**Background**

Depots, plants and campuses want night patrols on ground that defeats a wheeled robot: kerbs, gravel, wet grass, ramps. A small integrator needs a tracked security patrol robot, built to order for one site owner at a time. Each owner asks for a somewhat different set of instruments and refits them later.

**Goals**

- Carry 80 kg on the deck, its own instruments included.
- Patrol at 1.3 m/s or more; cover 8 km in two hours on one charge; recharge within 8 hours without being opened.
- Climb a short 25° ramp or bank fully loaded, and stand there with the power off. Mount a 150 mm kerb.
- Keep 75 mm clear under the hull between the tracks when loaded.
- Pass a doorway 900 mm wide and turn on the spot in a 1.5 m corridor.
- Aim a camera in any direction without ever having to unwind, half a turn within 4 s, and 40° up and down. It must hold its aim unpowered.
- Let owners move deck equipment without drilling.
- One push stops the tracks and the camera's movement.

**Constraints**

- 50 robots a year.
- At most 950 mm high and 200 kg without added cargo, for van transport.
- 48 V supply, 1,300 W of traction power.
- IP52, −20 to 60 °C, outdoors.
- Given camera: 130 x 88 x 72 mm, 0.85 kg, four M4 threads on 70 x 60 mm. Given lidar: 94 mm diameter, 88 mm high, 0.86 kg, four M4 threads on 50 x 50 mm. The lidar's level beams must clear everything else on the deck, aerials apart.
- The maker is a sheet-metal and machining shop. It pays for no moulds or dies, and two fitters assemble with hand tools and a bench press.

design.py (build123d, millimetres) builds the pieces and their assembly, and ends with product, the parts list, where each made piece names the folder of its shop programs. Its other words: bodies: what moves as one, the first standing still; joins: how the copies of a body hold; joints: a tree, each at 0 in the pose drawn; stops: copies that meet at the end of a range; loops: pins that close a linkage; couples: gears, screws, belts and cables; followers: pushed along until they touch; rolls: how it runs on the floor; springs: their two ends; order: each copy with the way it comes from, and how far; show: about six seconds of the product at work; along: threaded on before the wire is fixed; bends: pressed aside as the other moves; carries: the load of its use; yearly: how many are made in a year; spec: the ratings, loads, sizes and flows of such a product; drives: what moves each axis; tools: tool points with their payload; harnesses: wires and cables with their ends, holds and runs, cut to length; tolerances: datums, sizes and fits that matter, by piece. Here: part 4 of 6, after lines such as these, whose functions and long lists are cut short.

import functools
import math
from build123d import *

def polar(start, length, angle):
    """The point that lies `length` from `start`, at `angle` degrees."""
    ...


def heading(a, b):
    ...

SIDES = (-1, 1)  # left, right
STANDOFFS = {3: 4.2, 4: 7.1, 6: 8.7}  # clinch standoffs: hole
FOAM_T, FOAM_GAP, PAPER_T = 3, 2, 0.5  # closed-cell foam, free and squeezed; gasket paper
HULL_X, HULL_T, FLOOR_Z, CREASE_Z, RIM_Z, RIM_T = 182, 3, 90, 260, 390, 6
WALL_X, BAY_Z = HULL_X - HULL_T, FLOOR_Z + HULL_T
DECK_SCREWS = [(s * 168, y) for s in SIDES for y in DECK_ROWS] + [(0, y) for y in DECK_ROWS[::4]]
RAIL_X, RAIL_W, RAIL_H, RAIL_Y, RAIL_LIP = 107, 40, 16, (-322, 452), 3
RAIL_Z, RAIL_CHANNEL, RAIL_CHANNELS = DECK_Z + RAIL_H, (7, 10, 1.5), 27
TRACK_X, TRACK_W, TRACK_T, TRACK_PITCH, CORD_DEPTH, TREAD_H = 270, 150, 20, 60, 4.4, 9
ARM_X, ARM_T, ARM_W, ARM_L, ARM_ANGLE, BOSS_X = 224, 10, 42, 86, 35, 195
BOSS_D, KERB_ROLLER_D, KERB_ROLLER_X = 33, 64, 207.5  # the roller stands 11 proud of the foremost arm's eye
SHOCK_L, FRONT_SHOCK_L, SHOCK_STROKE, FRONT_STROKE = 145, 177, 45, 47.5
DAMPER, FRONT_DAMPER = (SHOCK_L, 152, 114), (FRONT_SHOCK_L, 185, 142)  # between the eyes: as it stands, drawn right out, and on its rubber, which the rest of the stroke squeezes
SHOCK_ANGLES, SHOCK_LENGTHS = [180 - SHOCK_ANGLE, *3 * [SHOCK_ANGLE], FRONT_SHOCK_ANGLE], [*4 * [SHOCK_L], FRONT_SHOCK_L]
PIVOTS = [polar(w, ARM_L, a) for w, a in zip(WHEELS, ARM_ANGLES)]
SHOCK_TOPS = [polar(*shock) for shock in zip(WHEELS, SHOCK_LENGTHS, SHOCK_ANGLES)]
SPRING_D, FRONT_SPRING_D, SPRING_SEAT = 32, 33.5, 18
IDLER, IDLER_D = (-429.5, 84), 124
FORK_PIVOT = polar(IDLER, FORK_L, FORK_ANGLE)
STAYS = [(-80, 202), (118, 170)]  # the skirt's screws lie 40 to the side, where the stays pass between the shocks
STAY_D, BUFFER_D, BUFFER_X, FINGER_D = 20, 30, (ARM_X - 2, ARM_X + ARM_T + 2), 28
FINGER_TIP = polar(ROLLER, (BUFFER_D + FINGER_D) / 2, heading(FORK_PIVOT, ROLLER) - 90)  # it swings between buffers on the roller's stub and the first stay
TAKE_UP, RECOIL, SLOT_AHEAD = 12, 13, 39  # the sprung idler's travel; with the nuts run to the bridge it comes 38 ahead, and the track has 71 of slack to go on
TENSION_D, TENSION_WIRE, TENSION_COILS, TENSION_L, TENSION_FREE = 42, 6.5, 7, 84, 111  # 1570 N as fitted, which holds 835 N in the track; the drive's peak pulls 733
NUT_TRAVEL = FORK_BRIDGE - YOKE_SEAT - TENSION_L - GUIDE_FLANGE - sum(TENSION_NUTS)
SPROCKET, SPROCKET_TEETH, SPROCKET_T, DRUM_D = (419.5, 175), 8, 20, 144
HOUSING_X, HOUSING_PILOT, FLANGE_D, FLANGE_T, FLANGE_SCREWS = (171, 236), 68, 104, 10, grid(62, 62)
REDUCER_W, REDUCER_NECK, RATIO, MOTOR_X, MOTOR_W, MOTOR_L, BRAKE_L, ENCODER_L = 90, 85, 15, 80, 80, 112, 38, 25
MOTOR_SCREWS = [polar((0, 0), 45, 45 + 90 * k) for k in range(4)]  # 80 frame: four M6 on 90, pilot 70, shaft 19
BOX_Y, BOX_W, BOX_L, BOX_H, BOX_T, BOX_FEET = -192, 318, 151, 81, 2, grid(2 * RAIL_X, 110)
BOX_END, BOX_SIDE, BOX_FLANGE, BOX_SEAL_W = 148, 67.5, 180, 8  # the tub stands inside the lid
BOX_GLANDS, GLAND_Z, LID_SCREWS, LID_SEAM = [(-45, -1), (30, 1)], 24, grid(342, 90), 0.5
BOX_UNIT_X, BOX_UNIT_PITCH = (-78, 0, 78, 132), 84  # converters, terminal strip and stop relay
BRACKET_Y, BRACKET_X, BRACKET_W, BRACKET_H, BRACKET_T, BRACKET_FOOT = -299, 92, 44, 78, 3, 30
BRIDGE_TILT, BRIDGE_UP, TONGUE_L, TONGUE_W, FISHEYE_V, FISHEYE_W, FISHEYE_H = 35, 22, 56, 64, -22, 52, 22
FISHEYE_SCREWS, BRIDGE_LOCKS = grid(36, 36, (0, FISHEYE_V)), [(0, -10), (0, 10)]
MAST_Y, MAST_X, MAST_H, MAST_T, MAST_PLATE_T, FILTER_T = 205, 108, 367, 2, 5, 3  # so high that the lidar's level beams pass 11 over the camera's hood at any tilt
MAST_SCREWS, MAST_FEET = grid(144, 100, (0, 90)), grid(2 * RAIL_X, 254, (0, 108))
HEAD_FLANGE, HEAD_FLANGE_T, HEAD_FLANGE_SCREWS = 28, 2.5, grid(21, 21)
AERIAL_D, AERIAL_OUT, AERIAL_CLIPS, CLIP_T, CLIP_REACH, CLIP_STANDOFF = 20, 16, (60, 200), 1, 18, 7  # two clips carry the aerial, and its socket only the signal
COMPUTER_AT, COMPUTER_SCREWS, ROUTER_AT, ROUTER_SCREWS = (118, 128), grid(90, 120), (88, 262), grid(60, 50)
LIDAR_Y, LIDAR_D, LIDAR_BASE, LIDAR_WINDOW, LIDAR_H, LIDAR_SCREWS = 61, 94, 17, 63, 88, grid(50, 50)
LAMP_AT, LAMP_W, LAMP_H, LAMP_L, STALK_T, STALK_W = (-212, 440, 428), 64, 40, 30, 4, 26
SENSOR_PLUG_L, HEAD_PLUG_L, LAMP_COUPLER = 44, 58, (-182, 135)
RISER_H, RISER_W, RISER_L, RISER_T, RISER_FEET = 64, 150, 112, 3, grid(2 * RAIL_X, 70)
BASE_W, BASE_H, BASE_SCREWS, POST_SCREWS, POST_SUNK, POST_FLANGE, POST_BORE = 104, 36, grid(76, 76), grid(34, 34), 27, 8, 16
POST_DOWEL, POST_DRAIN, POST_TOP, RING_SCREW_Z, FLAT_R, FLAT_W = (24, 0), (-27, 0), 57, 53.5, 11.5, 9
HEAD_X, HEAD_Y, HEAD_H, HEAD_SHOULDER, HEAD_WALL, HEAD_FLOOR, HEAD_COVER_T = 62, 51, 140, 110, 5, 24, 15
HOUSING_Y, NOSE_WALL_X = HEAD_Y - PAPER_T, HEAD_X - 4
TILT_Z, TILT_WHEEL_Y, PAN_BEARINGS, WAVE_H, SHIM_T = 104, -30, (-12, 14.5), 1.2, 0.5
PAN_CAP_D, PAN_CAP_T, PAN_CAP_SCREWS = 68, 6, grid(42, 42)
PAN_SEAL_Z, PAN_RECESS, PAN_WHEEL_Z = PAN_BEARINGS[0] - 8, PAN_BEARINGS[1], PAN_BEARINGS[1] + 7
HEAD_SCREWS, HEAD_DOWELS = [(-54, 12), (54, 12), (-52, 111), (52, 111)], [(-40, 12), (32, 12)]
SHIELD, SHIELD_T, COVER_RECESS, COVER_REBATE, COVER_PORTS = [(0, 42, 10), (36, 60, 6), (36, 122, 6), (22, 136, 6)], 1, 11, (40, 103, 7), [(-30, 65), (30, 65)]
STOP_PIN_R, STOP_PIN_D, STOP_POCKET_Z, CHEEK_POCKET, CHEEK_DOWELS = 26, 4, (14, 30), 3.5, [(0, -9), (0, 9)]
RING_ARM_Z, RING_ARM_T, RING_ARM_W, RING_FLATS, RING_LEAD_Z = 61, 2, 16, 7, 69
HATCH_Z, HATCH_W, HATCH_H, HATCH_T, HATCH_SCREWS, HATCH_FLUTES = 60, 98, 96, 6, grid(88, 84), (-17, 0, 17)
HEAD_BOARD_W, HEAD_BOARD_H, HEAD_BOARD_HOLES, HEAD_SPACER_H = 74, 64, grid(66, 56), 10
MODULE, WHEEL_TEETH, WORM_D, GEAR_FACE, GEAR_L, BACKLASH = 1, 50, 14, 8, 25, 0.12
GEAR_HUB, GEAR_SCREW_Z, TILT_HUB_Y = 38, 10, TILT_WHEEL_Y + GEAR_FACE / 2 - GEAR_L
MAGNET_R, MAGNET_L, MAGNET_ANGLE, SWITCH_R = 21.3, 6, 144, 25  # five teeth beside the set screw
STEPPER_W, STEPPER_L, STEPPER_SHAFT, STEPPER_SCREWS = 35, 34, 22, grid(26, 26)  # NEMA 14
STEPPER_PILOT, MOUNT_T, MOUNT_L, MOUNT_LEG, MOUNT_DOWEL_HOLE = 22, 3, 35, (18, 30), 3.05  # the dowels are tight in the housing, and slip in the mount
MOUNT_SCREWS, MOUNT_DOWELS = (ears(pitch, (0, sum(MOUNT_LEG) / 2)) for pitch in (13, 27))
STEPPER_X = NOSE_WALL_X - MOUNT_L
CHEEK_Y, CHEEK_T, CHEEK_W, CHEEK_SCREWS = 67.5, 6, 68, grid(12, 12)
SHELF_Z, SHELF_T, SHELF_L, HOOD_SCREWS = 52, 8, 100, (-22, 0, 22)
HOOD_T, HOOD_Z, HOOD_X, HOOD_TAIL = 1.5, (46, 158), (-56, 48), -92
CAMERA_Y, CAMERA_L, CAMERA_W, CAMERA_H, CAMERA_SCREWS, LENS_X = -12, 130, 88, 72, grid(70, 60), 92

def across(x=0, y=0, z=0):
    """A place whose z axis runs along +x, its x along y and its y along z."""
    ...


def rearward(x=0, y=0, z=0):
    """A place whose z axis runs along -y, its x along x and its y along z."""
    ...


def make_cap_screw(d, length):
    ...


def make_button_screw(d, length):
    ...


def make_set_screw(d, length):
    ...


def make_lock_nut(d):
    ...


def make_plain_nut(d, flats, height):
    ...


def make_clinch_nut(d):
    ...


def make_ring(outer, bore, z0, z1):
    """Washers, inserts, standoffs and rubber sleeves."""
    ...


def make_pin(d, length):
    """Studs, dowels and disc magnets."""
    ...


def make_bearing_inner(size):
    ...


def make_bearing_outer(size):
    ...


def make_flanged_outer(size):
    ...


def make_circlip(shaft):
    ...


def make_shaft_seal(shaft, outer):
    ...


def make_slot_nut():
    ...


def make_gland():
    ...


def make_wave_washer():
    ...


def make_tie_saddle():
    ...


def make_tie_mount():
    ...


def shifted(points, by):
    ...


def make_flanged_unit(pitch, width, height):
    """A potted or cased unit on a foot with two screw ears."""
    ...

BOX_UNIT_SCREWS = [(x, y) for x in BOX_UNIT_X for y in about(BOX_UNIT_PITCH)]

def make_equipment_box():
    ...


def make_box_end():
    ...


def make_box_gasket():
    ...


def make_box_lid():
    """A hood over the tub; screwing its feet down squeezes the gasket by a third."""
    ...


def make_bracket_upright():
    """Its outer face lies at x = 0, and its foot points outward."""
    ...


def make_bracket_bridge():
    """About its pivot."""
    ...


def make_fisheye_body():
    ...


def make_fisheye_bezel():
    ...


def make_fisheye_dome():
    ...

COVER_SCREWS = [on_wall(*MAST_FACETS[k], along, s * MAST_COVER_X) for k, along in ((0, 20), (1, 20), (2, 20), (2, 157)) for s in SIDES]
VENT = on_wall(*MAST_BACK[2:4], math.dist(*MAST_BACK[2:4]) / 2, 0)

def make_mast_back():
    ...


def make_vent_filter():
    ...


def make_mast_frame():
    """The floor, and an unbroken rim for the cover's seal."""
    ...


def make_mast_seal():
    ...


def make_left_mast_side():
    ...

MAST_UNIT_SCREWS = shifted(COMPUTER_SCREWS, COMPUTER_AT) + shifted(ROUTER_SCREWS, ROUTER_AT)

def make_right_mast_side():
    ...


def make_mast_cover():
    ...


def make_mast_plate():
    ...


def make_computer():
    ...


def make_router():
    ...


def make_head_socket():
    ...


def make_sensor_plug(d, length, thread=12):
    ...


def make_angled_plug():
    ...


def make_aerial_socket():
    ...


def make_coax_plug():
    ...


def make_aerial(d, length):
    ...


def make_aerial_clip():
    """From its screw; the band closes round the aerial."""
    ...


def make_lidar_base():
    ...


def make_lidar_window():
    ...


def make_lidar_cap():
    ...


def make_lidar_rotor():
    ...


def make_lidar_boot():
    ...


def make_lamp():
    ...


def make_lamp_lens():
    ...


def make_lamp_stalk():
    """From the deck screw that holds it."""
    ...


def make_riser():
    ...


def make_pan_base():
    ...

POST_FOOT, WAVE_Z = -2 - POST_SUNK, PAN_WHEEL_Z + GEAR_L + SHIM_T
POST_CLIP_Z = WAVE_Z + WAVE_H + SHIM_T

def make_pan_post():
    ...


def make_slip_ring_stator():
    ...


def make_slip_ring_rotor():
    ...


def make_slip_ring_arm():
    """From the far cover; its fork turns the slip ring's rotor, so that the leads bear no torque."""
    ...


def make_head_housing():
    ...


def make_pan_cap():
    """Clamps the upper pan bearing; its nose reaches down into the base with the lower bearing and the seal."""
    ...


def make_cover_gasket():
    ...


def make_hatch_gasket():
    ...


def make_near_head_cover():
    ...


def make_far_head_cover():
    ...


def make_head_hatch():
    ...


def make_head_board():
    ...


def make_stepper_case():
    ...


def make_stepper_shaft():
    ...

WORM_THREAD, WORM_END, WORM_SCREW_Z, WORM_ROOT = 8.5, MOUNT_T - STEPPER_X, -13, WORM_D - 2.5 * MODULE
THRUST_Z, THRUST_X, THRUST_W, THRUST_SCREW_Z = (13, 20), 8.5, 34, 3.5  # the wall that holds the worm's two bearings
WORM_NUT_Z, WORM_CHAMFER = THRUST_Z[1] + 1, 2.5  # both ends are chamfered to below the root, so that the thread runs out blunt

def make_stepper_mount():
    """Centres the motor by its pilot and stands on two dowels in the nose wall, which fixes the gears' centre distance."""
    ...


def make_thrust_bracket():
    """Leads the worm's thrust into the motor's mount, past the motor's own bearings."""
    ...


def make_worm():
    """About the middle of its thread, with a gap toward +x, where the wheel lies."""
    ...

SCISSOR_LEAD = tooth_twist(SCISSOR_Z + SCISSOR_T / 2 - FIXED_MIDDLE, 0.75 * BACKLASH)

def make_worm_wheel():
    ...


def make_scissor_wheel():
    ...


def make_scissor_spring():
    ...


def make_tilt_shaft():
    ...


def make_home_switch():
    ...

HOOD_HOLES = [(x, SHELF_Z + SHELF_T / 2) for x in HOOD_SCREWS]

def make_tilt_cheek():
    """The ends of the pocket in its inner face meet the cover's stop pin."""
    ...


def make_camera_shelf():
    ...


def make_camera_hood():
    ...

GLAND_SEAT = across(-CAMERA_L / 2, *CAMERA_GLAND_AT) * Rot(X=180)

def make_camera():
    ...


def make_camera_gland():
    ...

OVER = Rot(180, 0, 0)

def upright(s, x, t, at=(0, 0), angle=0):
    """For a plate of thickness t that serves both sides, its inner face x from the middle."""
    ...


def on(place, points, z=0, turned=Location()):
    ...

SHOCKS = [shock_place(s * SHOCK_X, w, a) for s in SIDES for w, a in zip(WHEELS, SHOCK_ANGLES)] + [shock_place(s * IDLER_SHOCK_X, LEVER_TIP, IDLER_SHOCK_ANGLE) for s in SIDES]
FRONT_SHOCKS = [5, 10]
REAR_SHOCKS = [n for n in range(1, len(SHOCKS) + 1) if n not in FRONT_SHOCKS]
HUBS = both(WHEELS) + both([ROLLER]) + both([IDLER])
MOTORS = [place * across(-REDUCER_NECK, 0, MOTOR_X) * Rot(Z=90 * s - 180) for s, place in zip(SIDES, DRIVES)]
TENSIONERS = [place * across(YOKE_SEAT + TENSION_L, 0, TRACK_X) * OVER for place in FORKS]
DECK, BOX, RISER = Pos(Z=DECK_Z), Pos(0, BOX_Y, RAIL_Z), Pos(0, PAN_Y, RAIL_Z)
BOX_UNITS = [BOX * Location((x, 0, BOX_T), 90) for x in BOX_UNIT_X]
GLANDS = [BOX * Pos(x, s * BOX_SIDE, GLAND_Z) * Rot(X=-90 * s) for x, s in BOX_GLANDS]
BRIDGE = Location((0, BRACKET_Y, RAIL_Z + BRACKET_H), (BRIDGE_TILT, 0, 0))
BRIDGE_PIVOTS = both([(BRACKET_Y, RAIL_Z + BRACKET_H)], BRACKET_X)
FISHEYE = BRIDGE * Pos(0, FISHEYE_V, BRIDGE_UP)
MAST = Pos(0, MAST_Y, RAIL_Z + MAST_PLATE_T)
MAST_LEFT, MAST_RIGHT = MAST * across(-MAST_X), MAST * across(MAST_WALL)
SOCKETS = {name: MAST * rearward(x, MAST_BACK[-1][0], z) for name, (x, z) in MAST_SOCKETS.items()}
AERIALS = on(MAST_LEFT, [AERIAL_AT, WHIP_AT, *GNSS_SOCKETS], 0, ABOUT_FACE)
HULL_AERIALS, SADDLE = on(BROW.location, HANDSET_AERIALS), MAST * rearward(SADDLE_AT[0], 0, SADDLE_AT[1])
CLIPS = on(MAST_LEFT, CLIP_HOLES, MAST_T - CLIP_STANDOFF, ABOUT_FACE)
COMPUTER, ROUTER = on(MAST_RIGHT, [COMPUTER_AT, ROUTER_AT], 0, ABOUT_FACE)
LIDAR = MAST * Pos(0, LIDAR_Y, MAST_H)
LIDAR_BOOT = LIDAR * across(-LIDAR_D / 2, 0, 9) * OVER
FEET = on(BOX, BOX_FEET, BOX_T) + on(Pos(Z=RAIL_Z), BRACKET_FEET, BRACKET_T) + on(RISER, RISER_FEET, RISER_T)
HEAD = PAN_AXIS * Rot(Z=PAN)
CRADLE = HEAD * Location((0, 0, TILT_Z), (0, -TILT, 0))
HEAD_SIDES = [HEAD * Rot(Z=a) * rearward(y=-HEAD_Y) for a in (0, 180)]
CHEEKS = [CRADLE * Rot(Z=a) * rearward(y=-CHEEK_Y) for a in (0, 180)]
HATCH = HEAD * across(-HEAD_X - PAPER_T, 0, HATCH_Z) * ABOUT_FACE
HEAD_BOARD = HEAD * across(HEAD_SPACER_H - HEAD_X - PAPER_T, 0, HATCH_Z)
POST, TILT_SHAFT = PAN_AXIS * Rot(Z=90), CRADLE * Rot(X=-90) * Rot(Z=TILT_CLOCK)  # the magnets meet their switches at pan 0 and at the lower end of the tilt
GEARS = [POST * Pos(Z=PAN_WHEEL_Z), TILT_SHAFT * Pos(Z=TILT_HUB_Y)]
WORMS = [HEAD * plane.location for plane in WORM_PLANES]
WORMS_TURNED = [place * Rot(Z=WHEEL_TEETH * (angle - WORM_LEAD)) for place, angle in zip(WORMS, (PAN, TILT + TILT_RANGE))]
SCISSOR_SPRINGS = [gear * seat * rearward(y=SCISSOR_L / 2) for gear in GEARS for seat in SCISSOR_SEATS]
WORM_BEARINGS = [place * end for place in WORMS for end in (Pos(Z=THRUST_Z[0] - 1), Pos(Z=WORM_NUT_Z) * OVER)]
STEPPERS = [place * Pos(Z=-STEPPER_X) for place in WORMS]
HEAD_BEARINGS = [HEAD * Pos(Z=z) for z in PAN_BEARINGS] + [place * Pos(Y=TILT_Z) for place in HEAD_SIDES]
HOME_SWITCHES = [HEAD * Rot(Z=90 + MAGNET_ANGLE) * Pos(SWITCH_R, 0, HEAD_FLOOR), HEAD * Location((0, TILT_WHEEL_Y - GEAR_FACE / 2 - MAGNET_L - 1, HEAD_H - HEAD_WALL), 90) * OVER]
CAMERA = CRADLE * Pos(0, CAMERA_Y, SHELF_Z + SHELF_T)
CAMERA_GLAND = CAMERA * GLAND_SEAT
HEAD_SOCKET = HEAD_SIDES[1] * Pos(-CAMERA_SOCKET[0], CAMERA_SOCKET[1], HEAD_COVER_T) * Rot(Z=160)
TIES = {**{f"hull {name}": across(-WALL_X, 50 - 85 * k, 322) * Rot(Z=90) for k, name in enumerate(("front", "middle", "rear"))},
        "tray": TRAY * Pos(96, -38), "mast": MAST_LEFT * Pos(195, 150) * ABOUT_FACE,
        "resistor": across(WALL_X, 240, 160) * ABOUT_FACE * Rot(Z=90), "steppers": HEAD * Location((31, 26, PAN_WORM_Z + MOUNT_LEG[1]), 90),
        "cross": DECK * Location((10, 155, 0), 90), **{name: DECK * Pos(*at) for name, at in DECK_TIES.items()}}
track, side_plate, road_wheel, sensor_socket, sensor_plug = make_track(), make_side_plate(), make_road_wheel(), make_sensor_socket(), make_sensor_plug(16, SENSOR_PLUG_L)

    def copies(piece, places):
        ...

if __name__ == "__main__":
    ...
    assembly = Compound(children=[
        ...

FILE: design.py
        *copies(make_slot_nut(), [Pos(p.position.X, p.position.Y, RAIL_Z - RAIL_LIP) for p in FEET + on(MAST, MAST_FEET)]),  # Slot nut
        *copies(make_button_screw(6, 10), FEET[:4]),  # Box screw, thread lock
        *copies(make_button_screw(6, 12), FEET[4:]),  # Foot screw, thread lock
        DECK * Pos(*DECK_SCREWS[4]) * make_lamp_stalk(),  # Lamp stalk-1
        Pos(*LAMP_AT) * make_lamp(),  # Lamp-1
        Pos(*LAMP_AT) * make_lamp_lens(),  # Lamp lens-1
        Pos(*LAMP_AT) * Pos(Z=-STALK_T) * OVER * make_button_screw(6, 12),  # Lamp screw, thread lock-1

        BOX * make_equipment_box(),  # Equipment box-1
        *copies(make_box_end(), [BOX * upright(s, BOX_END - BOX_T, BOX_T) for s in SIDES]),  # Box end
        BOX * make_box_lid(),  # Box lid-1
        BOX * Pos(Z=BOX_H - BOX_T) * make_box_gasket(),  # Box gasket-1
        *copies(make_clinch_nut(4), on(BOX, BOX_UNIT_SCREWS + LID_SCREWS, 0, OVER)),  # Box nut
        *copies(make_button_screw(4, 10), on(BOX, LID_SCREWS, 2 * BOX_T)),  # Lid screw
        *copies(make_gland(), GLANDS),  # Cable gland
        *copies(make_plain_nut(16, 19, 3), [p * Pos(Z=-BOX_T) * OVER for p in GLANDS]),  # Gland nut
        BOX_UNITS[0] * make_flanged_unit(BOX_UNIT_PITCH, 58, 32),  # Converter 24 V-1
        BOX_UNITS[2] * make_flanged_unit(BOX_UNIT_PITCH, 58, 24),  # Converter 12 V-1
        BOX_UNITS[1] * make_flanged_unit(BOX_UNIT_PITCH, 24, 18),  # Fused terminal strip-1
        BOX_UNITS[3] * make_flanged_unit(BOX_UNIT_PITCH, 22, 30),  # Stop relay-1
        *copies(make_button_screw(4, 10), on(BOX, BOX_UNIT_SCREWS, BOX_T + 3)),  # Converter screw

        *copies(make_bracket_upright(), [Location((s * BRACKET_X, BRACKET_Y, RAIL_Z), 90 - 90 * s) for s in SIDES]),  # Bracket upright
        BRIDGE * make_bracket_bridge(),  # Bracket bridge-1
        *copies(make_clinch_nut(6), [p * Pos(Z=-2 * BRACKET_T) * OVER for p in BRIDGE_PIVOTS]),  # Bridge nut
        *copies(make_ring(12, 6.4, 0, 1.6), BRIDGE_PIVOTS),  # Bridge washer
        *copies(make_button_screw(6, 12), [p * Pos(Z=1.6) for p in BRIDGE_PIVOTS]),  # Bridge screw, thread lock
        *copies(make_button_screw(3, 8), [p for pivot in BRIDGE_PIVOTS for p in on(pivot, BRIDGE_LOCKS)]),  # Bridge lock screw
        FISHEYE * make_fisheye_body(),  # Fisheye camera-1
        FISHEYE * make_fisheye_bezel(),  # Fisheye bezel-1
        FISHEYE * make_fisheye_dome(),  # Fisheye dome-1
        *copies(make_button_screw(3, 10), on(BRIDGE, FISHEYE_SCREWS, BRIDGE_UP - BRACKET_T, OVER)),  # Fisheye screw

        MAST * make_mast_plate(),  # Mast plate-1
        MAST * make_mast_back(),  # Mast back-1
        MAST * make_left_mast_side(),  # Left mast side-1
        MAST * make_right_mast_side(),  # Right mast side-1
        MAST * make_mast_cover(),  # Mast cover-1
        MAST * make_mast_frame(),  # Mast frame-1
        MAST * make_mast_seal(),  # Mast seal-1
        SADDLE * Pos(Z=-MAST_T) * OVER * Rot(Z=90) * make_tie_saddle(),  # Tie saddle-1
        SADDLE * make_button_screw(3, 6),  # Saddle screw-1
        MAST * VENT * Pos(Z=-MAST_T) * make_vent_filter(),  # Vent filter-1
        *copies(make_clinch_nut(6), on(MAST, MAST_SCREWS, MAST_T)),  # Mast nut
        *copies(make_button_screw(6, 12), on(MAST, MAST_SCREWS, -MAST_PLATE_T, OVER)),  # Mast screw, thread lock
        *copies(make_button_screw(6, 14), on(MAST, MAST_FEET)),  # Mast plate screw, thread lock
        *copies(make_ring(STANDOFFS[4], 4, 0, MAST_T + FOAM_GAP), [MAST * p * Pos(Z=-MAST_T) for p in COVER_SCREWS]),  # Mast cover nut
        *copies(make_button_screw(4, 10), [MAST * p * Pos(Z=FOAM_GAP + MAST_T) for p in COVER_SCREWS]),  # Mast cover screw, thread lock
        COMPUTER * make_computer(),  # Computer-1
        ROUTER * make_router(),  # Router-1
        *copies(make_button_screw(4, 10), on(MAST_RIGHT, MAST_UNIT_SCREWS, MAST_T)),  # Computer screw, thread lock
        SOCKETS["lamp"] * sensor_socket,  # Lamp socket-1
        SOCKETS["lidar"] * sensor_socket,  # Lidar socket-1
        SOCKETS["fisheye"] * sensor_socket,  # Fisheye socket-1
        SOCKETS["supply"] * sensor_socket,  # Supply socket-1
        SOCKETS["head"] * make_head_socket(),  # Head socket-1
        *copies(make_button_screw(3, 10), on(SOCKETS["head"], HEAD_FLANGE_SCREWS, HEAD_FLANGE_T)),  # Head socket screw
        *copies(make_lock_nut(3), on(SOCKETS["head"], HEAD_FLANGE_SCREWS, -MAST_T, OVER)),  # Head socket nut
        *copies(make_plain_nut(16, 19, 3), [p * Pos(Z=-MAST_T) * OVER for name, p in SOCKETS.items() if name != "head"]),  # Mast socket nut
        SOCKETS["lamp"] * sensor_plug,  # Lamp plug-1
        SOCKETS["lidar"] * sensor_plug,  # Lidar plug-1
        SOCKETS["fisheye"] * sensor_plug,  # Fisheye plug-1
        SOCKETS["supply"] * sensor_plug,  # Supply plug-1
        SOCKETS["head"] * make_sensor_plug(24, HEAD_PLUG_L, 17),  # Head plug-1
        *copies(make_aerial_socket(), AERIALS + HULL_AERIALS),  # Aerial socket
        *copies(make_plain_nut(6.35, 8, 2), [p * Pos(Z=-MAST_T) * OVER for p in AERIALS] + [p * Pos(Z=-HULL_T) * OVER for p in HULL_AERIALS]),  # Aerial nut
        *copies(make_aerial(9, 155), HULL_AERIALS),  # Handset aerial
        AERIALS[0] * make_aerial(AERIAL_D, 248),  # Wi-Fi aerial-1
        *copies(make_ring(STANDOFFS[4], 4, 0, CLIP_STANDOFF), [p * Pos(Z=-CLIP_STANDOFF) for p in CLIPS]),  # Aerial standoff
        *copies(make_aerial_clip(), CLIPS),  # Aerial clip
        *copies(make_button_screw(4, 10), [p * Pos(Z=2 * CLIP_T) for p in CLIPS]),  # Aerial clip screw, thread lock
        AERIALS[1] * make_aerial(9, 105),  # LTE aerial-1
        *copies(make_coax_plug(), AERIALS[2:]),  # Coax plug
        LIDAR * make_lidar_base(),  # Lidar base-1
        LIDAR * make_lidar_window(),  # Lidar window-1
        LIDAR * make_lidar_cap(),  # Lidar cap-1
        LIDAR * make_lidar_rotor(),  # Lidar rotor-1
        LIDAR_BOOT * make_lidar_boot(),  # Lidar boot-1
        *copies(make_button_screw(4, 10), on(LIDAR, LIDAR_SCREWS, -MAST_T, OVER)),  # Lidar screw, thread lock

        RISER * make_riser(),  # Riser-1
        RISER * Location((0, 0, RISER_H), 90) * make_pan_base(),  # Pan base-1
        *copies(make_button_screw(6, 12), on(RISER, BASE_SCREWS, RISER_H - RISER_T, OVER)),  # Base screw, thread lock
        POST * make_pan_post(),  # Pan post-1
        POST * Pos(*POST_DOWEL, POST_FOOT + POST_FLANGE) * OVER * make_pin(5, 12),  # Post dowel-1
        *copies(make_cap_screw(4, 16), on(POST, POST_SCREWS, -2 - BASE_H, OVER)),  # Post screw
        POST * make_slip_ring_stator(),  # Slip ring stator-1
        HEAD * make_slip_ring_rotor(),  # Slip ring rotor-1
        POST * across(0.05 - POST_BORE / 2 - 4, 0, RING_SCREW_Z) * OVER * make_set_screw(3, 4),  # Slip ring set screw, thread lock-1
        HEAD * make_slip_ring_arm(),  # Slip ring arm-1
        *copies(make_button_screw(3, 6), on(HEAD_SIDES[1], COVER_PORTS, COVER_RECESS - RING_ARM_T, OVER)),  # Slip ring arm screw, thread lock
        *copies(make_button_screw(3, 6), on(HEAD_SIDES[0], COVER_PORTS, HEAD_COVER_T)),  # Grease port screw
        *copies(make_pin(STOP_PIN_D, 12), [side * Pos(0, TILT_Z + STOP_PIN_R, HEAD_COVER_T - 8) for side in HEAD_SIDES]),  # Tilt stop pin
        HEAD * make_head_housing(),  # Head housing-1
        HEAD_SIDES[0] * make_near_head_cover(),  # Near head cover-1
        HEAD_SIDES[1] * make_far_head_cover(),  # Far head cover-1
        *copies(make_cover_gasket(), [HEAD * rearward(y=y) for y in (-HOUSING_Y, HEAD_Y)]),  # Cover gasket
        *copies(make_pin(4, 12), [p for side in HEAD_SIDES for p in on(side, HEAD_DOWELS, -8 - PAPER_T)]),  # Cover dowel
        *copies(make_cap_screw(4, 16), [p for side in HEAD_SIDES for p in on(side, HEAD_SCREWS, HEAD_COVER_T - COVER_REBATE[2])]),  # Head cover screw
        *copies(make_bearing_inner("6805"), HEAD_BEARINGS),  # Head bearing inner
        *copies(make_bearing_outer("6805"), HEAD_BEARINGS),  # Head bearing outer
        HEAD * make_pan_cap(),  # Pan cap-1
        *copies(make_cap_screw(3, 12), on(HEAD, PAN_CAP_SCREWS, PAN_RECESS - PAN_CAP_T, OVER)),  # Pan cap screw, thread lock
        HEAD * Pos(Z=PAN_SEAL_Z) * make_shaft_seal(30, 47),  # Pan seal-1
        *copies(make_shaft_seal(25, 35), [side * Pos(0, TILT_Z, HEAD_COVER_T) * OVER for side in HEAD_SIDES]),  # Tilt seal
        POST * Pos(Z=WAVE_Z) * make_wave_washer(),  # Pan wave washer-1
        POST * Pos(Z=WAVE_Z + WAVE_H) * make_ring(35, 25.1, 0, SHIM_T),  # Pan shim-1
        POST * Pos(Z=POST_CLIP_Z) * make_circlip(25),  # Post circlip-1
        TILT_SHAFT * make_tilt_shaft(),  # Tilt shaft-1
        *copies(make_pin(3, 8), [p for cheek in CHEEKS for p in on(cheek, CHEEK_DOWELS, -5)]),  # Cheek dowel
        *copies(make_worm_wheel(), GEARS),  # Worm wheel
        *copies(make_scissor_wheel(), [p * Rot(Z=SCISSOR_LEAD) for p in GEARS]),  # Scissor wheel
        *copies(make_scissor_spring(), SCISSOR_SPRINGS),  # Scissor spring
        *copies(make_ring(35, 25.1, 0, SHIM_T), [p * Pos(Z=GEAR_L) for p in GEARS]),  # Wheel shim
        *copies(make_set_screw(5, 6), [p * across(-FLAT_R - 6, 0, GEAR_SCREW_Z) * OVER for p in GEARS]),  # Wheel set screw, thread lock
        *copies(make_pin(4, MAGNET_L), [p * Pos(*polar((0, 0), MAGNET_R, MAGNET_ANGLE), GEAR_L - GEAR_FACE) * OVER for p in GEARS]),  # Home magnet
        *copies(make_home_switch(), HOME_SWITCHES),  # Home switch
        *copies(make_stepper_case(), STEPPERS),  # Stepper motor
        *copies(make_stepper_shaft(), [p * Pos(Z=-STEPPER_X) for p in WORMS_TURNED]),  # Stepper shaft
        *copies(make_worm(), WORMS_TURNED),  # Worm
        *copies(make_set_screw(3, 3), [p * across(-5, 0, WORM_SCREW_Z) * OVER for p in WORMS_TURNED]),  # Worm set screw, thread lock
        *copies(make_stepper_mount(), STEPPERS),  # Stepper mount
        *copies(make_button_screw(3, 6), [p for m in STEPPERS for p in on(m, STEPPER_SCREWS[2:], MOUNT_T)]),  # Stepper screw, thread lock
        *copies(make_thrust_bracket(), WORMS),  # Thrust bracket
        *copies(make_cap_screw(3, 30), [p for w in WORMS for p in on(w, STEPPER_SCREWS[:2], THRUST_SCREW_Z)]),  # Thrust bracket screw
        *copies(make_bearing_inner("695"), WORM_BEARINGS),  # Worm bearing inner
        *copies(make_flanged_outer("695"), WORM_BEARINGS),  # Worm bearing outer
        *copies(make_lock_nut(5), [p * Pos(Z=WORM_NUT_Z) for p in WORMS]),  # Worm nut
        *copies(make_pin(3, 10), [p for w in WORMS for p in on(w, MOUNT_DOWELS, -HEAD_X)]),  # Mount dowel
        *copies(make_button_screw(4, 12), [p for w in WORMS for p in on(w, MOUNT_SCREWS, -HEAD_X, OVER)]),  # Mount screw, thread lock
        HATCH * Pos(Z=-PAPER_T) * make_hatch_gasket(),  # Hatch gasket-1
        HATCH * make_head_hatch(),  # Head hatch-1
        *copies(make_button_screw(3, 12), on(HATCH, HATCH_SCREWS, HATCH_T)),  # Hatch screw
        *copies(make_button_screw(3, 10), on(HATCH, HEAD_BOARD_HOLES, HATCH_T)),  # Spacer screw
        *copies(make_plain_nut(3, 5.5, HEAD_SPACER_H), on(HATCH, HEAD_BOARD_HOLES, 0, OVER)),  # Board spacer
        HEAD_BOARD * make_head_board(),  # Head board-1
        HEAD_SOCKET * sensor_socket,  # Camera socket-1
        HEAD_SOCKET * make_angled_plug(),  # Camera plug-1
        *copies(make_tilt_cheek(), CHEEKS),  # Tilt cheek

        *copies(make_button_screw(4, 12), [p for c in CHEEKS for p in on(c, CHEEK_SCREWS, CHEEK_T)]),  # Cheek screw, thread lock
        CRADLE * make_camera_shelf(),  # Camera shelf-1
        CRADLE * make_camera_hood(),  # Camera hood-1
        *copies(make_cap_screw(4, 16), [p for c in CHEEKS for p in on(c, HOOD_HOLES, CHEEK_T + HOOD_T)]),  # Hood screw
        CAMERA * make_camera(),  # Camera-1
        CAMERA_GLAND * make_camera_gland(),  # Camera gland-1
        *copies(make_button_screw(4, 16), on(CAMERA, CAMERA_SCREWS, -SHELF_T, OVER)),  # Camera screw
        *copies(make_tie_mount(), TIES.values()),  # Tie mount
    ])


# ---------------------------------------------------------------- Pieces

STEEL, STRONG, SHAFT_STEEL, SHEET_STEEL, STAINLESS = "mild steel S235", "structural steel S355", "steel C45", "steel DC01", "stainless steel 303"
ALU, ALU_SHEET, EPDM, POLYESTER = "aluminium 6061-T6", "aluminium 5052-H32", "rubber EPDM", "PET"
WHITE, RED, BLACK, ZINC, RUBBER, PLASTIC = "white paint", "#d0202c paint", "black paint", "zinc steel", "black rubber", "black plastic"
PITCHES = {3: 0.5, 4: 0.7, 5: 0.8, 6: 1, 8: 1.25, 10: 1.5, 12: 1.75, 16: 2}


def made(material, finish, *names, **more):
    return {name: {"folder": name.lower().replace(" ", "_"), "material": material, "finish": finish, **more} for name in names}


def standard(size, *names, **more):
    return {name: {"bought": size, **more} for name in names}


def unit(sold_as, material, finish, grams, threads=(), **more):
    return {"bought": sold_as, "material": material, "finish": finish, "grams": grams, **({"threads": threads} if threads else {}), **more}


def thread(d, z0, z1, at=((0, 0),), pitch=None, male=False, place=Location()):
    return [{"male": male, "d": d, "pitch": pitch or PITCHES[d], "from": spot(place, *p, z0), "to": spot(place, *p, z1)} for p in at]


def spot(place, x=0, y=0, z=0):
    return [round(v, 3) for v in (place * Pos(x, y, z)).position]


def way(place, x=0, y=0, z=1):
    return [round(v, 6) for v in (place * Pos(x, y, z)).position - place.position]


SERVO = "brushless servo motor 48 V 650 W 3000 rpm 2.1 N m, 80 frame, with 1024-line encoder and 3.2 N m spring brake"
REDUCER = "right-angle planetary reducer 15:1, 90 frame, keyed hollow output 25 mm"
SHOCK, FRONT_SHOCK = (f"oil damper {eyes[1]} x {stroke} mm with spring seat and bump rubber, 10 mm eyes" for eyes, stroke in ((DAMPER, SHOCK_STROKE), (FRONT_DAMPER, FRONT_STROKE)))
STEPPER = "NEMA 14 stepper motor 35 x 34, 0.18 N m, 0.8 A, D shaft 5"
WORM_BEARING = "flanged ball bearing F695-ZZ, 5 x 13 x 4"
SLIP_RING = "capsule slip ring 16 mm, 12 ways of 2 A, for 100 Mbit Ethernet, with screened cable and twisted leads"
LIDAR_UNIT = "16-line spinning lidar 12 V 10 W, IP67, with motor and encoder"
PUCK_UNIT = "GNSS puck antenna 60 mm with magnet base and coax lead"
WHEEL_BEARING = "sealed ball bearing 6202-2RS, 15 x 35 x 11"
CAMERA_UNIT = "zoom and thermal camera block 24 V 8 W, Ethernet, IP66"
STOP = "short-body mushroom stop switch, 30 mm head, 22 mm hole, twist release, 2 NC, 60 V 3 A"
BUTTON = "flush stainless start switch, 22 mm hole, momentary, 60 V 1 A"
FISHEYE_UNIT, LAMP_UNIT, WINDOW_UNIT = "fisheye camera, USB 5 V 2 W, IP67", "LED work lamp 12 V 6 W, IP67", "hinged inspection window 102 x 108, IP67, with latches"
CODINGS = {  # no plug fits another's socket; M12 to IEC 61076-2-101, -109 and -111
    "Lamp": "A-coded, 3 pins", "Lidar": "A-coded, 8 pins", "Fisheye": "D-coded, 4 pins", "Supply": "M-coded, 6 pins", "Camera": "X-coded, 8 pins", "Head": "12 pins"}

pieces = {
    **made(STEEL, WHITE, "Hull tub", "Hull side", "Hull rim", "Tray ledge", "Skirt peg", "Bar lug"),
    **made(SHEET_STEEL, WHITE, "Deck", "Left deck side", "Right deck side", "Rear panel", "Left fender", "Right fender", "Skirt"),
    **made(SHEET_STEEL, BLACK, "Battery tray", "Battery strap"),
    **made(STEEL, BLACK, "Lamp stalk"),
    **made(SHEET_STEEL, RED, "Idler cover"),
    **made(STRONG, BLACK, "Side plate", "Inner fork arm", "Outer fork arm", "Fork hub", "Lever pin", "Fork bridge"),
    **made(STRONG, ZINC, "Road arm", "Arm boss", "Road axle", "Idler yoke", "Fork washer"),
    **made(STRONG, WHITE, "Grab bar"),
    **made(SHAFT_STEEL, ZINC, "Shock pin", "Shock anchor", "Skirt stay", "Roller stub", "Idler axle", "Drive shaft", "Sprocket", "Spring guide"),
    **made("stainless steel 420", "ground steel", "Seal sleeve", "Arm pivot", "Fork pivot"),
    **made(ALU, "aluminium", "Bearing housing", "Outer idler spacer", "Pan cap", "Thrust bracket", "Stepper mount"),
    **made(ALU, "black anodised aluminium", "Sprocket drum"),
    **made("aluminium 6063-T6", "black anodised aluminium", "Payload rail"),
    **made(POLYESTER, PLASTIC, "Road wheel", "Idler wheel", "Kerb roller"),
    "Top roller": {"folder": "road_wheel", "material": POLYESTER, "finish": PLASTIC},
    **made("ASA", "white plastic", "Idler guard"),
    **made("PA12", PLASTIC, "Left corner", "Right corner"),
    **made("spring steel", RED, "Rear spring", "Front spring", "Tension spring"),  # drawn DH wire for the rear ones, oil-tempered SiCr wire for the others
    **made(EPDM, RUBBER, "Battery pad", "Deck pad"),
    **made("foam", "black foam", "Deck gasket", "Panel gasket", "Strap pad", "Fuse cover gasket", "Box gasket"),  # closed-cell EPDM foam
    **made("card", "card", "Flange gasket", "Cover gasket", "Hatch gasket"),  # waterproof rubber-bound gasket paper
    **made("foam", "grey foam", "Vent filter"),
    **made(ALU_SHEET, "aluminium", "Electrical tray", "Meter plate", "Inner idler spacer", "Slip ring arm"),
    **made(ALU_SHEET, WHITE, "Equipment box", "Box lid", "Mast back", "Left mast side", "Right mast side", "Mast cover", "Riser", "Camera hood", "Tilt cheek", "Box end", "Mast frame", "Fuse cover"),
    **made(ALU_SHEET, RED, "Bracket upright", "Bracket bridge", "Mast plate"),
    **made(ALU, WHITE, "Pan base", "Head housing", "Near head cover", "Far head cover", "Head hatch", "Camera shelf"),
    **made(STAINLESS, "stainless steel", "Pan post", "Tilt shaft", "Worm"),
    **made("phosphor bronze", "bronze", "Worm wheel", "Scissor wheel"),
    **made("spring steel", "bright steel", "Scissor spring"),
    **made("FR4", "green plastic", "Controller board", "Head board"),

    **standard("ISO7380 M3x6", "Board screw", "Stepper screw, thread lock"),
    **standard("ISO7380 M3x6", "Saddle screw", "Slip ring arm screw, thread lock", "Grease port screw", finish="stainless steel"),
    **standard("ISO7380 M3x8", "Bridge lock screw", finish="stainless steel"),
    **standard("ISO7380 M3x10", "Fisheye screw", "Head socket screw", "Spacer screw", finish="stainless steel"),
    **standard("ISO7380 M3x12", "Hatch screw", finish="stainless steel"),
    **standard("ISO7380 M4x10", "Unit screw", "Panel screw", "Fuse cover screw", "Window screw", "Corner screw", "Converter screw",
               "Deck side screw, thread lock", "Aerial clip screw, thread lock", "Mast cover screw, thread lock", "Computer screw, thread lock", "Lidar screw, thread lock", finish="stainless steel"),
    **standard("ISO7380 M4x10", "Lid screw", finish="stainless steel, thread lock patch"),
    **standard("ISO7380 M4x12", "Cheek screw, thread lock", "Mount screw, thread lock", finish="stainless steel"),
    **standard("ISO7380 M4x16", "Camera screw", finish="stainless steel"),
    **standard("ISO7380 M5x10", "Tray screw, thread lock"),
    **standard("ISO7380 M5x25", "Guard screw, locking patch", finish="stainless steel"),
    **standard("ISO7380 M6x8", "Rail screw, thread lock"),
    **standard("ISO7380 M6x10", "Fender screw, thread lock", "Skirt screw, thread lock", "Box screw, thread lock", finish="stainless steel"),
    **standard("ISO7380 M6x12", "Deck screw, thread lock", "Lamp screw, thread lock", "Bridge screw, thread lock", "Mast screw, thread lock",
               "Foot screw, thread lock", "Base screw, thread lock", finish="stainless steel"),
    **standard("ISO7380 M6x14", "Mast plate screw, thread lock", finish="stainless steel"),
    **standard("ISO4762 M3x12", "Pan cap screw, thread lock", finish="stainless steel"),
    **standard("ISO4762 M3x30", "Thrust bracket screw"),
    **standard("ISO4762 M4x16", "Post screw", "Head cover screw", "Hood screw", finish="stainless steel"),
    **standard("ISO4762 M6x20", "Motor screw, thread lock"),
    **standard("ISO4762 M8x35", "Flange screw, thread lock", finish=ZINC),
    **standard("ISO4762 M10x20", "End screw, thread lock", finish=ZINC),
    **standard("ISO4026 M5x6", "Wheel set screw, thread lock"),
    **standard("ISO4026 M3x3", "Worm set screw, thread lock"),
    **standard("ISO4026 M3x4", "Slip ring set screw, thread lock"),
    **standard("ISO4035 M8", "Breather nut"),
    **standard("ISO4032 M16", "Tension nut", finish=ZINC),
    **standard("ISO4035 M16", "Tension lock nut", finish=ZINC),
    **standard("ROD M16x100", "Tension stud, thread lock", finish=ZINC),
    **standard("ISO7089 M6", "Bridge washer", finish="stainless steel"),
    **standard("ISO10511 M3", "Head socket nut", finish="stainless steel"),
    **standard("ISO10511 M4", "Driver nut", "Fuse nut", "Resistor nut"),
    **standard("ISO7040 M5", "Worm nut"),
    **standard("ISO7040 M6", "Strap nut"),
    **standard("ISO7040 M8", "Eye nut"),
    **standard("ISO7040 M12", "Pin nut"),
    **standard("ISO7040 M16", "Arm pivot nut", "Fork pivot nut"),
    **standard("CLINCH M4", "Tray nut", "Window nut", "Box nut", "Deck side nut"),
    **standard("CLINCH M6", "Fender nut", "Bridge nut", "Mast nut"),
    **standard("STUD M4x12", "Driver stud", "Fuse stud", "Resistor stud"),
    **standard("STUD M6x16", "Battery stud"),
    **standard("STANDOFF M3x10", "Board standoff"),
    **standard("STANDOFF M4x4", "Mast cover nut"),
    **standard("STANDOFF M4x5", "Panel standoff", "Fuse cover standoff"),
    **standard("STANDOFF M4x7", "Aerial standoff"),
    **standard("STANDOFF M6x8", "Deck standoff"),
    **standard("INSERT M4x8", "Corner insert"),
    **standard("ISO2338 3x8", "Cheek dowel"),
    **standard("ISO2338 3x10", "Mount dowel"),
    **standard("ISO2338 4x12", "Cover dowel", "Tilt stop pin"),
    **standard("ISO2338 5x12", "Post dowel"),
    **standard("MAGNET 4x6", "Home magnet"),
    **standard("DIN6799 8", "Shock clip"),
    **standard("GLAND M16", "Cable gland", finish=PLASTIC),
    **standard("BEARING 6205", "Drive bearing inner", "Drive bearing outer"),
    **standard("BEARING 6805", "Head bearing inner", "Head bearing outer"),

    "Towing eye": unit("forged towing eye, M8 x 13 shank, 20 mm eye, stainless A2", "stainless steel 304", "stainless steel", 47, thread(8, -13, 0, male=True)),
    "Arm bush": unit("wrapped composite bush 20 x 23 x 30, PTFE-lined bronze", "bronze", "bronze", 25),
    "Fork bush": unit("wrapped composite bush 20 x 23 x 20, PTFE-lined bronze", "bronze", "bronze", 17),
    "Pivot washer": unit("composite thrust washer 20 x 36 x 1.5, PTFE-lined bronze", "bronze", "bronze", 9),
    "Pivot seal": unit("lip seal G 20 x 26 x 4, nbr", "rubber NBR", RUBBER, 1.8),
    "Wheel bearing inner": unit(WHEEL_BEARING, "bearing steel 100Cr6", "ground steel", 13),
    "Wheel bearing outer": unit(WHEEL_BEARING, "bearing steel 100Cr6", "ground steel", 32),
    "Worm bearing inner": unit(WORM_BEARING, "bearing steel 100Cr6", "ground steel", 0.8),
    "Worm bearing outer": unit(WORM_BEARING, "bearing steel 100Cr6", "ground steel", 2),
    **dict.fromkeys(["Wheel circlip", "Axle circlip", "Guide circlip"], unit("shaft circlip DIN 471 15 x 1", "stainless steel 420", "stainless steel", 0.7, flexible=True)),
    "Thrust washer": unit("shim ring 20 x 28 x 1.5, stainless, DIN 988", "stainless steel 304", "stainless steel", 3.5),
    **dict.fromkeys(["Pan shim", "Wheel shim"], unit("shim ring 25 x 35 x 0.5, steel, DIN 988", "steel", "bright steel", 1.8)),
    "Pan wave washer": unit("wave spring washer 25 x 35 x 0.4, for 25 mm shaft, 60 N", "spring steel", "bright steel", 1.4, flexible=True),
    "Slip ring stator": unit(SLIP_RING, "aluminium", BLACK, 12),
    "Slip ring rotor": unit(SLIP_RING, "PA6", PLASTIC, 4),
    "Breather": unit("screw-in membrane breather M8, IP67", "PA6", "light grey plastic", 1.2, thread(8, 0, -10, male=True)),
    "Rail cap": unit("end cap for slotted profile 40 x 16", "PA6", PLASTIC, 3),
    "Tie saddle": unit("cable tie saddle with M3 insert", "PA6", PLASTIC, 1.5, thread(3, 0, 5)),
    "Mast seal": unit("self-adhesive closed-cell EPDM foam seal 10 x 3, from the roll, 1070 long", "foam", "black foam", 4.8),
    **dict.fromkeys(["Arm circlip", "Fork circlip"], unit("shaft circlip DIN 471 20 x 1.2", "stainless steel 420", "stainless steel", 1.3, flexible=True)),
    "Post circlip": unit("shaft circlip DIN 471 25 x 1.2", "stainless steel 420", "stainless steel", 1.9, flexible=True),
    "Housing circlip": unit("bore circlip DIN 472 52 x 2", "spring steel", "blackened steel", 8, flexible=True),
    "Reducer key": unit("parallel key DIN 6885 A 8 x 7 x 32", "steel C45", "steel", 13),
    "Sprocket key": unit("parallel key DIN 6885 A 8 x 7 x 45", "steel C45", "steel", 19),
    "Skirt trim": unit("edge trim, U section 5.5 x 8 for 1.5 mm sheet, from the roll, 1080 long", "TPE", "#d0202c plastic", 45),
    "Fender trim": unit("edge trim, U section 5.5 x 8 for 1.5 mm sheet, from the roll, 170 long", "TPE", "#d0202c plastic", 7),
    "Nose trim": unit("edge trim, U section 5.5 x 8 for 1.5 mm sheet, from the roll, 235 long", "TPE", "#d0202c plastic", 10),
    "Guard sleeve": unit("spacer sleeve 5.3 x 8 x 18", "stainless steel 304", "stainless steel", 4),
    "End washer": unit("large washer M10, 10.5 x 40 x 4", "mild steel", ZINC, 37),
    "Slot nut": unit("T-slot nut for profile, slot 6, M6, steel", "mild steel", ZINC, 6, thread(6, 0.9, -5)),
    "Board spacer": unit("brass board spacer, 10 long, tapped M3 right through", "brass", "brass", 1.7, thread(3, 0, HEAD_SPACER_H)),
    "Panel nut": unit("panel nut M22 x 1", "brass", "nickel", 5, thread(22, 0, 3, pitch=1)),
    **dict.fromkeys(["Service socket nut", "Gland nut", "Mast socket nut"], unit("panel nut M16 x 1.5", "brass", "nickel", 3, thread(16, 0, 3, pitch=1.5))),
    "Aerial nut": unit("SMA panel nut 1/4-36", "brass", "nickel", 0.4, thread(6.35, 0, 2, pitch=0.706)),
    "Track": unit("rubber track belt 150 x 60 x 37 links, steel cord, central lugs", "rubber", "#3c3a38 rubber", 10600),
    "Shock body": unit(SHOCK, "aluminium", BLACK, 85),
    "Shock rod": unit(SHOCK, "steel", "chrome", 58),
    "Bump stop": unit(SHOCK, "rubber", RUBBER, 3),
    "Front shock body": unit(FRONT_SHOCK, "aluminium", BLACK, 105),
    "Front shock rod": unit(FRONT_SHOCK, "steel", "chrome", 58),
    "Front bump stop": unit(FRONT_SHOCK, "rubber", RUBBER, 3),
    "Spring retainer": unit("slotted spring retainer 32 x 4 for a damper's 8 mm rod", "aluminium", BLACK, 6),
    "Fork buffer": unit("polyurethane buffer sleeve 19.5 x 30 x 14, 90 Shore A", "TPU", RUBBER, 7),
    "Reducer case": unit(REDUCER, "aluminium", "aluminium", 4200, thread(8, WALL_X, WALL_X - 18, FLANGE_SCREWS) + thread(6, -REDUCER_NECK, 14 - REDUCER_NECK, MOTOR_SCREWS, place=across(z=MOTOR_X))),
    "Reducer output": unit(REDUCER, "steel", "ground steel", 700),
    "Reducer input": unit(REDUCER, "steel", "ground steel", 450),
    "Motor stator": unit(SERVO, "steel", BLACK, 2000),
    "Motor rotor": unit(SERVO, "steel", "ground steel", 900),
    "Motor brake": unit(SERVO, "steel", BLACK, 700),
    "Motor encoder": unit(SERVO, "aluminium", "dark grey paint", 130),
    "Battery": unit("lithium battery pack 48 V 30 Ah with BMS protection and thermistor", "steel", "dark blue paint", 13000),
    "Servo driver": unit("servo driver 48 V 20 A, 50 A peak, CAN, with 48 V safe-torque-off input, brake chopper and thermal switch input", "aluminium", BLACK, 480),
    "Brake resistor": unit("aluminium-clad brake resistor 8 ohm 400 W, with 120 C thermal switch", "aluminium", "aluminium", 900),
    "Contactor": unit("DC contactor 100 A, 48 V 2 W coil, with mirror contact", "PA6", PLASTIC, 330),
    "Fuse block": unit("fuse block 58 V with negative bus, fuses 60 A, 7.5 A and 3 A", "PA6", PLASTIC, 220),
    "Drive fuse block": unit("fuse block 58 V with negative bus, fuses 30 A, 30 A and 3 A", "PA6", PLASTIC, 140),
    "Charge fuse": unit("two-pole terminal block with blade fuse 10 A, 58 V", "PA6", PLASTIC, 35),
    "Receiver": unit("2.4 GHz handset receiver 5 V, SBUS, with two SMA aerial sockets", "ABS", PLASTIC, 18),
    "Inertial sensor": unit("nine-axis inertial sensor 5 V, serial", "aluminium", "orange paint", 60),
    "Key switch": unit("panel key switch 22 mm, 2 poles, 60 V 10 A", "zinc", "chrome", 55, thread(22, 0, -16, pitch=1, male=True)),  # its barrel turns with the key
    "Emergency stop body": unit(STOP, "PA6", "yellow plastic", 40, thread(22, 0, -13, pitch=1, male=True)),
    "Emergency stop head": unit(STOP, "PA6", "red plastic", 9),
    "Start button body": unit(BUTTON, "stainless steel 304", "stainless steel", 29, thread(22, 0, -16, pitch=1, male=True)),
    "Start button cap": unit(BUTTON, "PC", "#3c9a9a plastic", 2),
    "Accessory socket": unit("circular panel socket 22 mm, 5 pins, 10 A, IP67", "zinc", "nickel", 30, thread(22, 0, -12, pitch=1, male=True) + thread(20, 3, 12, pitch=1, male=True)),
    "Accessory plug": unit("circular cable plug, angled, 5 pins, 10 A, IP67", "PA6", PLASTIC, 35, thread(20, 4, 12, pitch=1)),
    "Charging socket": unit("charging socket 22 mm, 2 pins, 10 A, with cap", "PA6", "dark grey plastic", 25, thread(22, 0, -12, pitch=1, male=True)),
    "Service socket": unit("RS232 panel socket 16 mm, 3 pins, with cap", "PA6", "dark grey plastic", 12, thread(16, 0, -12, pitch=1.5, male=True)),
    "Voltmeter": unit("snap-in panel voltmeter 8 to 70 V", "ABS", "#30344a plastic", 18),
    "Window frame": unit(WINDOW_UNIT, "PC", "light grey plastic", 32),
    "Window lid": unit(WINDOW_UNIT, "PC", "clear", 27),
    "GNSS antenna": unit(PUCK_UNIT, "ASA", "#55555a plastic", 80),
    "Antenna magnet": unit(PUCK_UNIT, "ferrite magnet", "dark grey paint", 20),
    "Coax plug": unit("SMA cable plug, straight", "brass", "brass", 3, thread(6.35, 4, 10, pitch=0.706)),
    "Lamp": unit(LAMP_UNIT, "aluminium", BLACK, 130, thread(6, 0, 12)),
    "Lamp lens": unit(LAMP_UNIT, "PC", "clear", 4),
    "Converter 24 V": unit("potted DC/DC converter 48 V to 24 V 5 A", "aluminium", "aluminium", 330),
    "Converter 12 V": unit("potted DC/DC converter 48 V to 12 V 5 A", "aluminium", "aluminium", 250),
    "Fused terminal strip": unit("distribution terminals, 24 ways, with two 4 A fuses", "PA6", "grey plastic", 70),
    "Stop relay": unit("relay module, 48 V 0.5 W coil with diode, 2 force-guided contacts in series, 30 V 6 A, with 2 A fuse", "PA6", "grey plastic", 55),
    "Fisheye camera": unit(FISHEYE_UNIT, "aluminium", "dark grey paint", 120, thread(3, 0, 9, shifted(FISHEYE_SCREWS, (0, -FISHEYE_V)))),
    "Fisheye bezel": unit(FISHEYE_UNIT, "aluminium", "aluminium", 10),
    "Fisheye dome": unit(FISHEYE_UNIT, "glass", "#0c1030 paint", 45),
    "Computer": unit("fanless computer 24 V 30 W with CAN, RS485, GNSS receiver and fused sensor outputs", "aluminium", "dark grey paint", 1300, thread(4, 0, 10, COMPUTER_SCREWS)),
    "Router": unit("LTE and Wi-Fi router 24 V 5 W", "aluminium", "grey paint", 180, thread(4, 0, 10, ROUTER_SCREWS)),
    **{f"{name} socket": unit(f"circular connector M12, panel, {CODINGS[name]}", "brass", "nickel", 20, thread(16, 0, -10, pitch=1.5, male=True) + thread(12, 4, 14, pitch=1, male=True))
       for name in ("Lamp", "Lidar", "Fisheye", "Supply", "Camera")},
    **{f"{name} plug": unit(f"circular cable plug M12, straight, {CODINGS[name]}", "PA6", PLASTIC, 16, thread(12, 5, 14, pitch=1)) for name in ("Lamp", "Lidar", "Fisheye", "Supply")},
    "Camera plug": unit(f"circular cable plug M12, angled, {CODINGS['Camera']}", "PA6", PLASTIC, 16, thread(12, 5, 14, pitch=1)),
    "Head socket": unit(f"circular connector M17, square flange with seal, {CODINGS['Head']}", "brass", "nickel", 32, thread(17, HEAD_FLANGE_T, 14, pitch=1, male=True)),
    "Head plug": unit(f"circular cable plug M17, screened metal shell, {CODINGS['Head']}", "zinc", "nickel", 60, thread(17, 5, 14, pitch=1)),
    "Aerial clip": unit("nylon P-clip 20 mm, 12 wide, M4, white, UV-stabilised", "PA6", "white plastic", 1.6),
    "Aerial socket": unit("SMA bulkhead socket", "brass", "nickel", 5, thread(6.35, 0, -12, pitch=0.706, male=True) + thread(6.35, 2, 10, pitch=0.706, male=True)),
    "Wi-Fi aerial": unit("fibreglass Wi-Fi aerial 20 x 240 with SMA elbow", "ASA", "white plastic", 85, thread(6.35, 4, 10, pitch=0.706)),
    "LTE aerial": unit("LTE whip aerial 9 x 100 with SMA elbow", "TPE", PLASTIC, 12, thread(6.35, 4, 10, pitch=0.706)),
    "Lidar base": unit(LIDAR_UNIT, "aluminium", "aluminium", 330, thread(4, 0, 10, LIDAR_SCREWS)),
    "Lidar window": unit(LIDAR_UNIT, "PC", "#16343c plastic", 40),
    "Lidar cap": unit(LIDAR_UNIT, "aluminium", "#9a9ea8 paint", 150),
    "Lidar rotor": unit(LIDAR_UNIT, "aluminium", BLACK, 330),
    "Lidar boot": unit(LIDAR_UNIT, "TPE", "red plastic", 5),
    **dict.fromkeys(["Drive seal", "Pan seal"], unit("rotary shaft seal 30 x 47 x 7, type A, nbr", "rubber NBR", RUBBER, 16)),
    "Tilt seal": unit("rotary shaft seal 25 x 35 x 7, type A, nbr", "rubber NBR", RUBBER, 7),
    "Stepper motor": unit(STEPPER, "steel", BLACK, 165, thread(3, 0, -4, STEPPER_SCREWS)),
    "Stepper shaft": unit(STEPPER, STAINLESS, "ground steel", 7),
    "Camera": unit(CAMERA_UNIT, "aluminium", "dark grey paint", 835, thread(4, 0, 10, CAMERA_SCREWS) + thread(12, 0, -8, pitch=1.5, place=GLAND_SEAT)),
    "Camera gland": unit(CAMERA_UNIT, "brass", "nickel", 15, thread(12, 0, -6, pitch=1.5, male=True)),
    "Handset aerial": unit("2.4 GHz whip aerial 9 x 150 with SMA elbow", "TPE", PLASTIC, 16, thread(6.35, 4, 10, pitch=0.706)),
    "Tie mount": unit("self-adhesive cable tie base 19 x 19", "PA6", PLASTIC, 1),
    "Home switch": unit("Hall home switch 3.3 V, 4 mT, with leads", "PA6", PLASTIC, 1.5),
}

# ---------------------------------------------------------------- Bodies and joints


def c(name, *numbers):
    """Copies of a piece, by their numbers; the first if none is given."""
    return [f"{name}-{n}" for n in numbers or (1,)]


def lot(name, size, k=1):
    """The k-th lot of `size` copies."""
    return c(name, *range(size * (k - 1) + 1, size * k + 1))


def each(k, *names):
    return [f"{name}-{k}" for name in names]


def joint(name, base, at, axis, kind="hinge", **more):
    return {"name": name, "type": kind, "on": base, "moves": name, "at": list(at), "axis": list(axis), **more}


def stop(name, at, a, b):
    return {"joint": name, "at": at, "between": [a, b]}


def fork_swing():
    """How far the idler's fork turns until its finger meets the buffer on the first stay."""
    finger, stay, apart = math.dist(FORK_PIVOT, FINGER_TIP), math.dist(FORK_PIVOT, STAYS[0]), (BUFFER_D + FINGER_D) / 2
    return heading(FORK_PIVOT, FINGER_TIP) - heading(FORK_PIVOT, STAYS[0]) - math.degrees(math.acos((finger**2 + stay**2 - apart**2) / (2 * finger * stay)))


def arm_swing(eyes, n):
    """How far a road arm has risen when its damper is so long."""
    reach = math.dist(PIVOTS[n], SHOCK_TOPS[n])
    standing, moved = (math.acos((ARM_L**2 + reach**2 - length**2) / (2 * ARM_L * reach)) for length in (SHOCK_LENGTHS[n], eyes))
    return math.degrees(standing - moved)


def shock_of(n):
    """Body, rod, rubber and spring of the n-th shock absorber."""
    if n in FRONT_SHOCKS:
        return each(FRONT_SHOCKS.index(n) + 1, "Front shock body", "Front shock rod", "Front bump stop", "Front spring")
    return each(REAR_SHOCKS.index(n) + 1, "Shock body", "Shock rod", "Bump stop", "Rear spring")


FORK_RANGE = (0, fork_swing())
NUT_RANGE = [-360 * NUT_TRAVEL / PITCHES[16], 0]
LEFTWARD, RIGHTWARD, UP, DOWN, AHEAD, BEHIND = (-1, 0, 0), (1, 0, 0), (0, 0, 1), (0, 0, -1), (0, 1, 0), (0, -1, 0)
HANDS = [(1, -1, "left"), (2, 1, "right")]
bodies, joints, stops, loops, couples, followers, springs, bends, drives, joins = {"hull": c("Hull tub")}, [], [], [], [], [], [], [], [], []


def add_body(name, members, *args, **more):
    bodies[name] = members
    joints.append(joint(name, *args, **more))


def add_shock(n, arm):
    place, body, piston, (tube, piston_rod, rubber, spring) = SHOCKS[n - 1], f"shock {n}", f"shock rod {n}", shock_of(n)
    length, opened, bumped = FRONT_DAMPER if n in FRONT_SHOCKS else DAMPER
    add_body(body, [tube], "hull", spot(place, z=length), LEFTWARD)
    add_body(piston, [piston_rod, rubber, f"Spring retainer-{n}"], body, spot(place), way(place), "slide", range=[length - opened, length - bumped])
    loops.append({"between": [piston, arm], "at": spot(place), "axis": LEFTWARD})
    springs.append({"copy": spring, "from": [piston, spot(place, z=SPRING_SEAT)], "to": [body, spot(place, z=length - SPRING_SEAT)]})


def add_wheel(name, wheel, n, base, k, hand):
    add_body(name, [wheel, *lot("Wheel bearing outer", 2, n)], base, spot(HUBS[n - 1], z=TRACK_X), LEFTWARD)
    couples.append({"follows": name, "drive": f"{hand} sprocket", "between": [wheel, f"Sprocket-{k}"], "belt": f"Track-{k}"})
    joins.extend([ring, wheel, "press"] for ring in lot("Wheel bearing outer", 2, n))


for k, s, hand in HANDS:
    sprocket, fork, tension = f"{hand} sprocket", f"{hand} idler fork", f"{hand} tensioner"
    add_body(sprocket, each(k, "Sprocket", "Drive shaft", "Reducer output", "Reducer key", "Sprocket key", "Seal sleeve", "End washer", "End screw, thread lock")
             + lot("Sprocket drum", 2, k) + lot("Drive bearing inner", 2, k), "hull", (s * TRACK_X, *SPROCKET), LEFTWARD)
    add_body(f"{hand} rotor", each(k, "Motor rotor", "Reducer input"), "hull", spot(MOTORS[k - 1]), AHEAD)
    couples.append({"follows": f"{hand} rotor", "drive": sprocket, "ratio": s * RATIO, "between": each(k, "Reducer input", "Reducer output"), "unit": True})
    drives.append({"joint": sprocket, "by": each(k, "Motor stator", "Motor rotor"), "rated": 28, "peak": 56, "speed": 1125, "brake": True})
    for station, pivot in enumerate(PIVOTS, 1):
        n, arm = 5 * (k - 1) + station, f"{hand} road arm {station}"
        tube, piston_rod, rubber, _ = shock_of(n)
        _, droop, bump = (arm_swing(eyes, station - 1) for eyes in (FRONT_DAMPER if n in FRONT_SHOCKS else DAMPER))
        add_body(arm, each(n, "Road arm", "Arm boss", "Road axle", "Arm bush", "Wheel circlip") + c("Shock clip", 10 + n) + lot("Pivot seal", 2, n) + lot("Wheel bearing inner", 2, n),
                 "hull", (s * ARM_X, *pivot), LEFTWARD if station > 1 else RIGHTWARD, range=[droop, bump])
        add_wheel(f"{hand} road wheel {station}", f"Road wheel-{n}", n, arm, k, hand)
        add_shock(n, arm)
        stops += [stop(arm, droop, piston_rod, tube), stop(arm, bump, rubber, tube)]
    add_body(f"{hand} kerb roller", c("Kerb roller", k), f"{hand} road arm 5", (s * KERB_ROLLER_X, *PIVOTS[-1]), LEFTWARD)
    add_wheel(f"{hand} top roller", f"Top roller-{k}", 10 + k, "hull", k, hand)
    add_body(fork, each(k, "Fork hub", "Inner fork arm", "Outer fork arm", "Lever pin", "Fork bridge", "Tension stud, thread lock", "Idler guard", "Idler cover") + c("Shock clip", 20 + k)
             + lot("Fork bush", 2, k) + lot("Pivot seal", 2, 10 + k) + lot("Guard screw, locking patch", 3, k) + lot("Guard sleeve", 3, k), "hull", (s * TRACK_X, *FORK_PIVOT), LEFTWARD, range=FORK_RANGE)
    add_shock(10 + k, fork)
    nut, lock, guide, seat = f"{hand} tension nut", f"{hand} lock nut", f"{hand} spring guide", TENSIONERS[k - 1]
    on_stud = {"kind": "screw", "pitch": PITCHES[16], "range": NUT_RANGE, "holds_by": each(k, "Tension nut", "Tension lock nut")}
    add_body(lock, c("Tension lock nut", k), fork, spot(seat), way(seat), **on_stud)
    add_body(nut, c("Tension nut", k), fork, spot(seat), way(seat), **on_stud, after={lock: NUT_RANGE[0], tension: TAKE_UP})
    add_body(guide, each(k, "Spring guide", "Guide circlip"), fork, spot(seat), way(seat), "slide", range=[-NUT_TRAVEL, 0])
    followers.append({"joint": guide, "between": each(k, "Spring guide", "Tension nut"), "toward": -1})
    add_body(tension, each(k, "Idler axle", "Idler yoke", "Inner idler spacer", "Outer idler spacer") + lot("Wheel bearing inner", 2, 12 + k) + lot("Axle circlip", 2, k),
             guide, (s * TRACK_X, *IDLER), way(seat), "slide", range=[-RECOIL, TAKE_UP])
    add_wheel(f"{hand} idler", f"Idler wheel-{k}", 12 + k, tension, k, hand)
    springs.append({"copy": f"Tension spring-{k}", "from": [guide, spot(seat)], "to": [tension, spot(seat, z=TENSION_L)]})
    stops += [*[stop(fork, at, f"Inner fork arm-{k}", buffer) for at, buffer in zip(FORK_RANGE, lot("Fork buffer", 2, k))], stop(lock, NUT_RANGE[0], *each(k, "Tension lock nut", "Fork bridge")),
              stop(tension, -RECOIL, *each(k, "Idler yoke", "Spring guide")), stop(tension, TAKE_UP, *each(k, "Idler yoke", "Guide circlip"))]
    bends.append(each(k, "Track", "Idler wheel"))  # the track follows every wheel, and its lugs travel with the sprocket
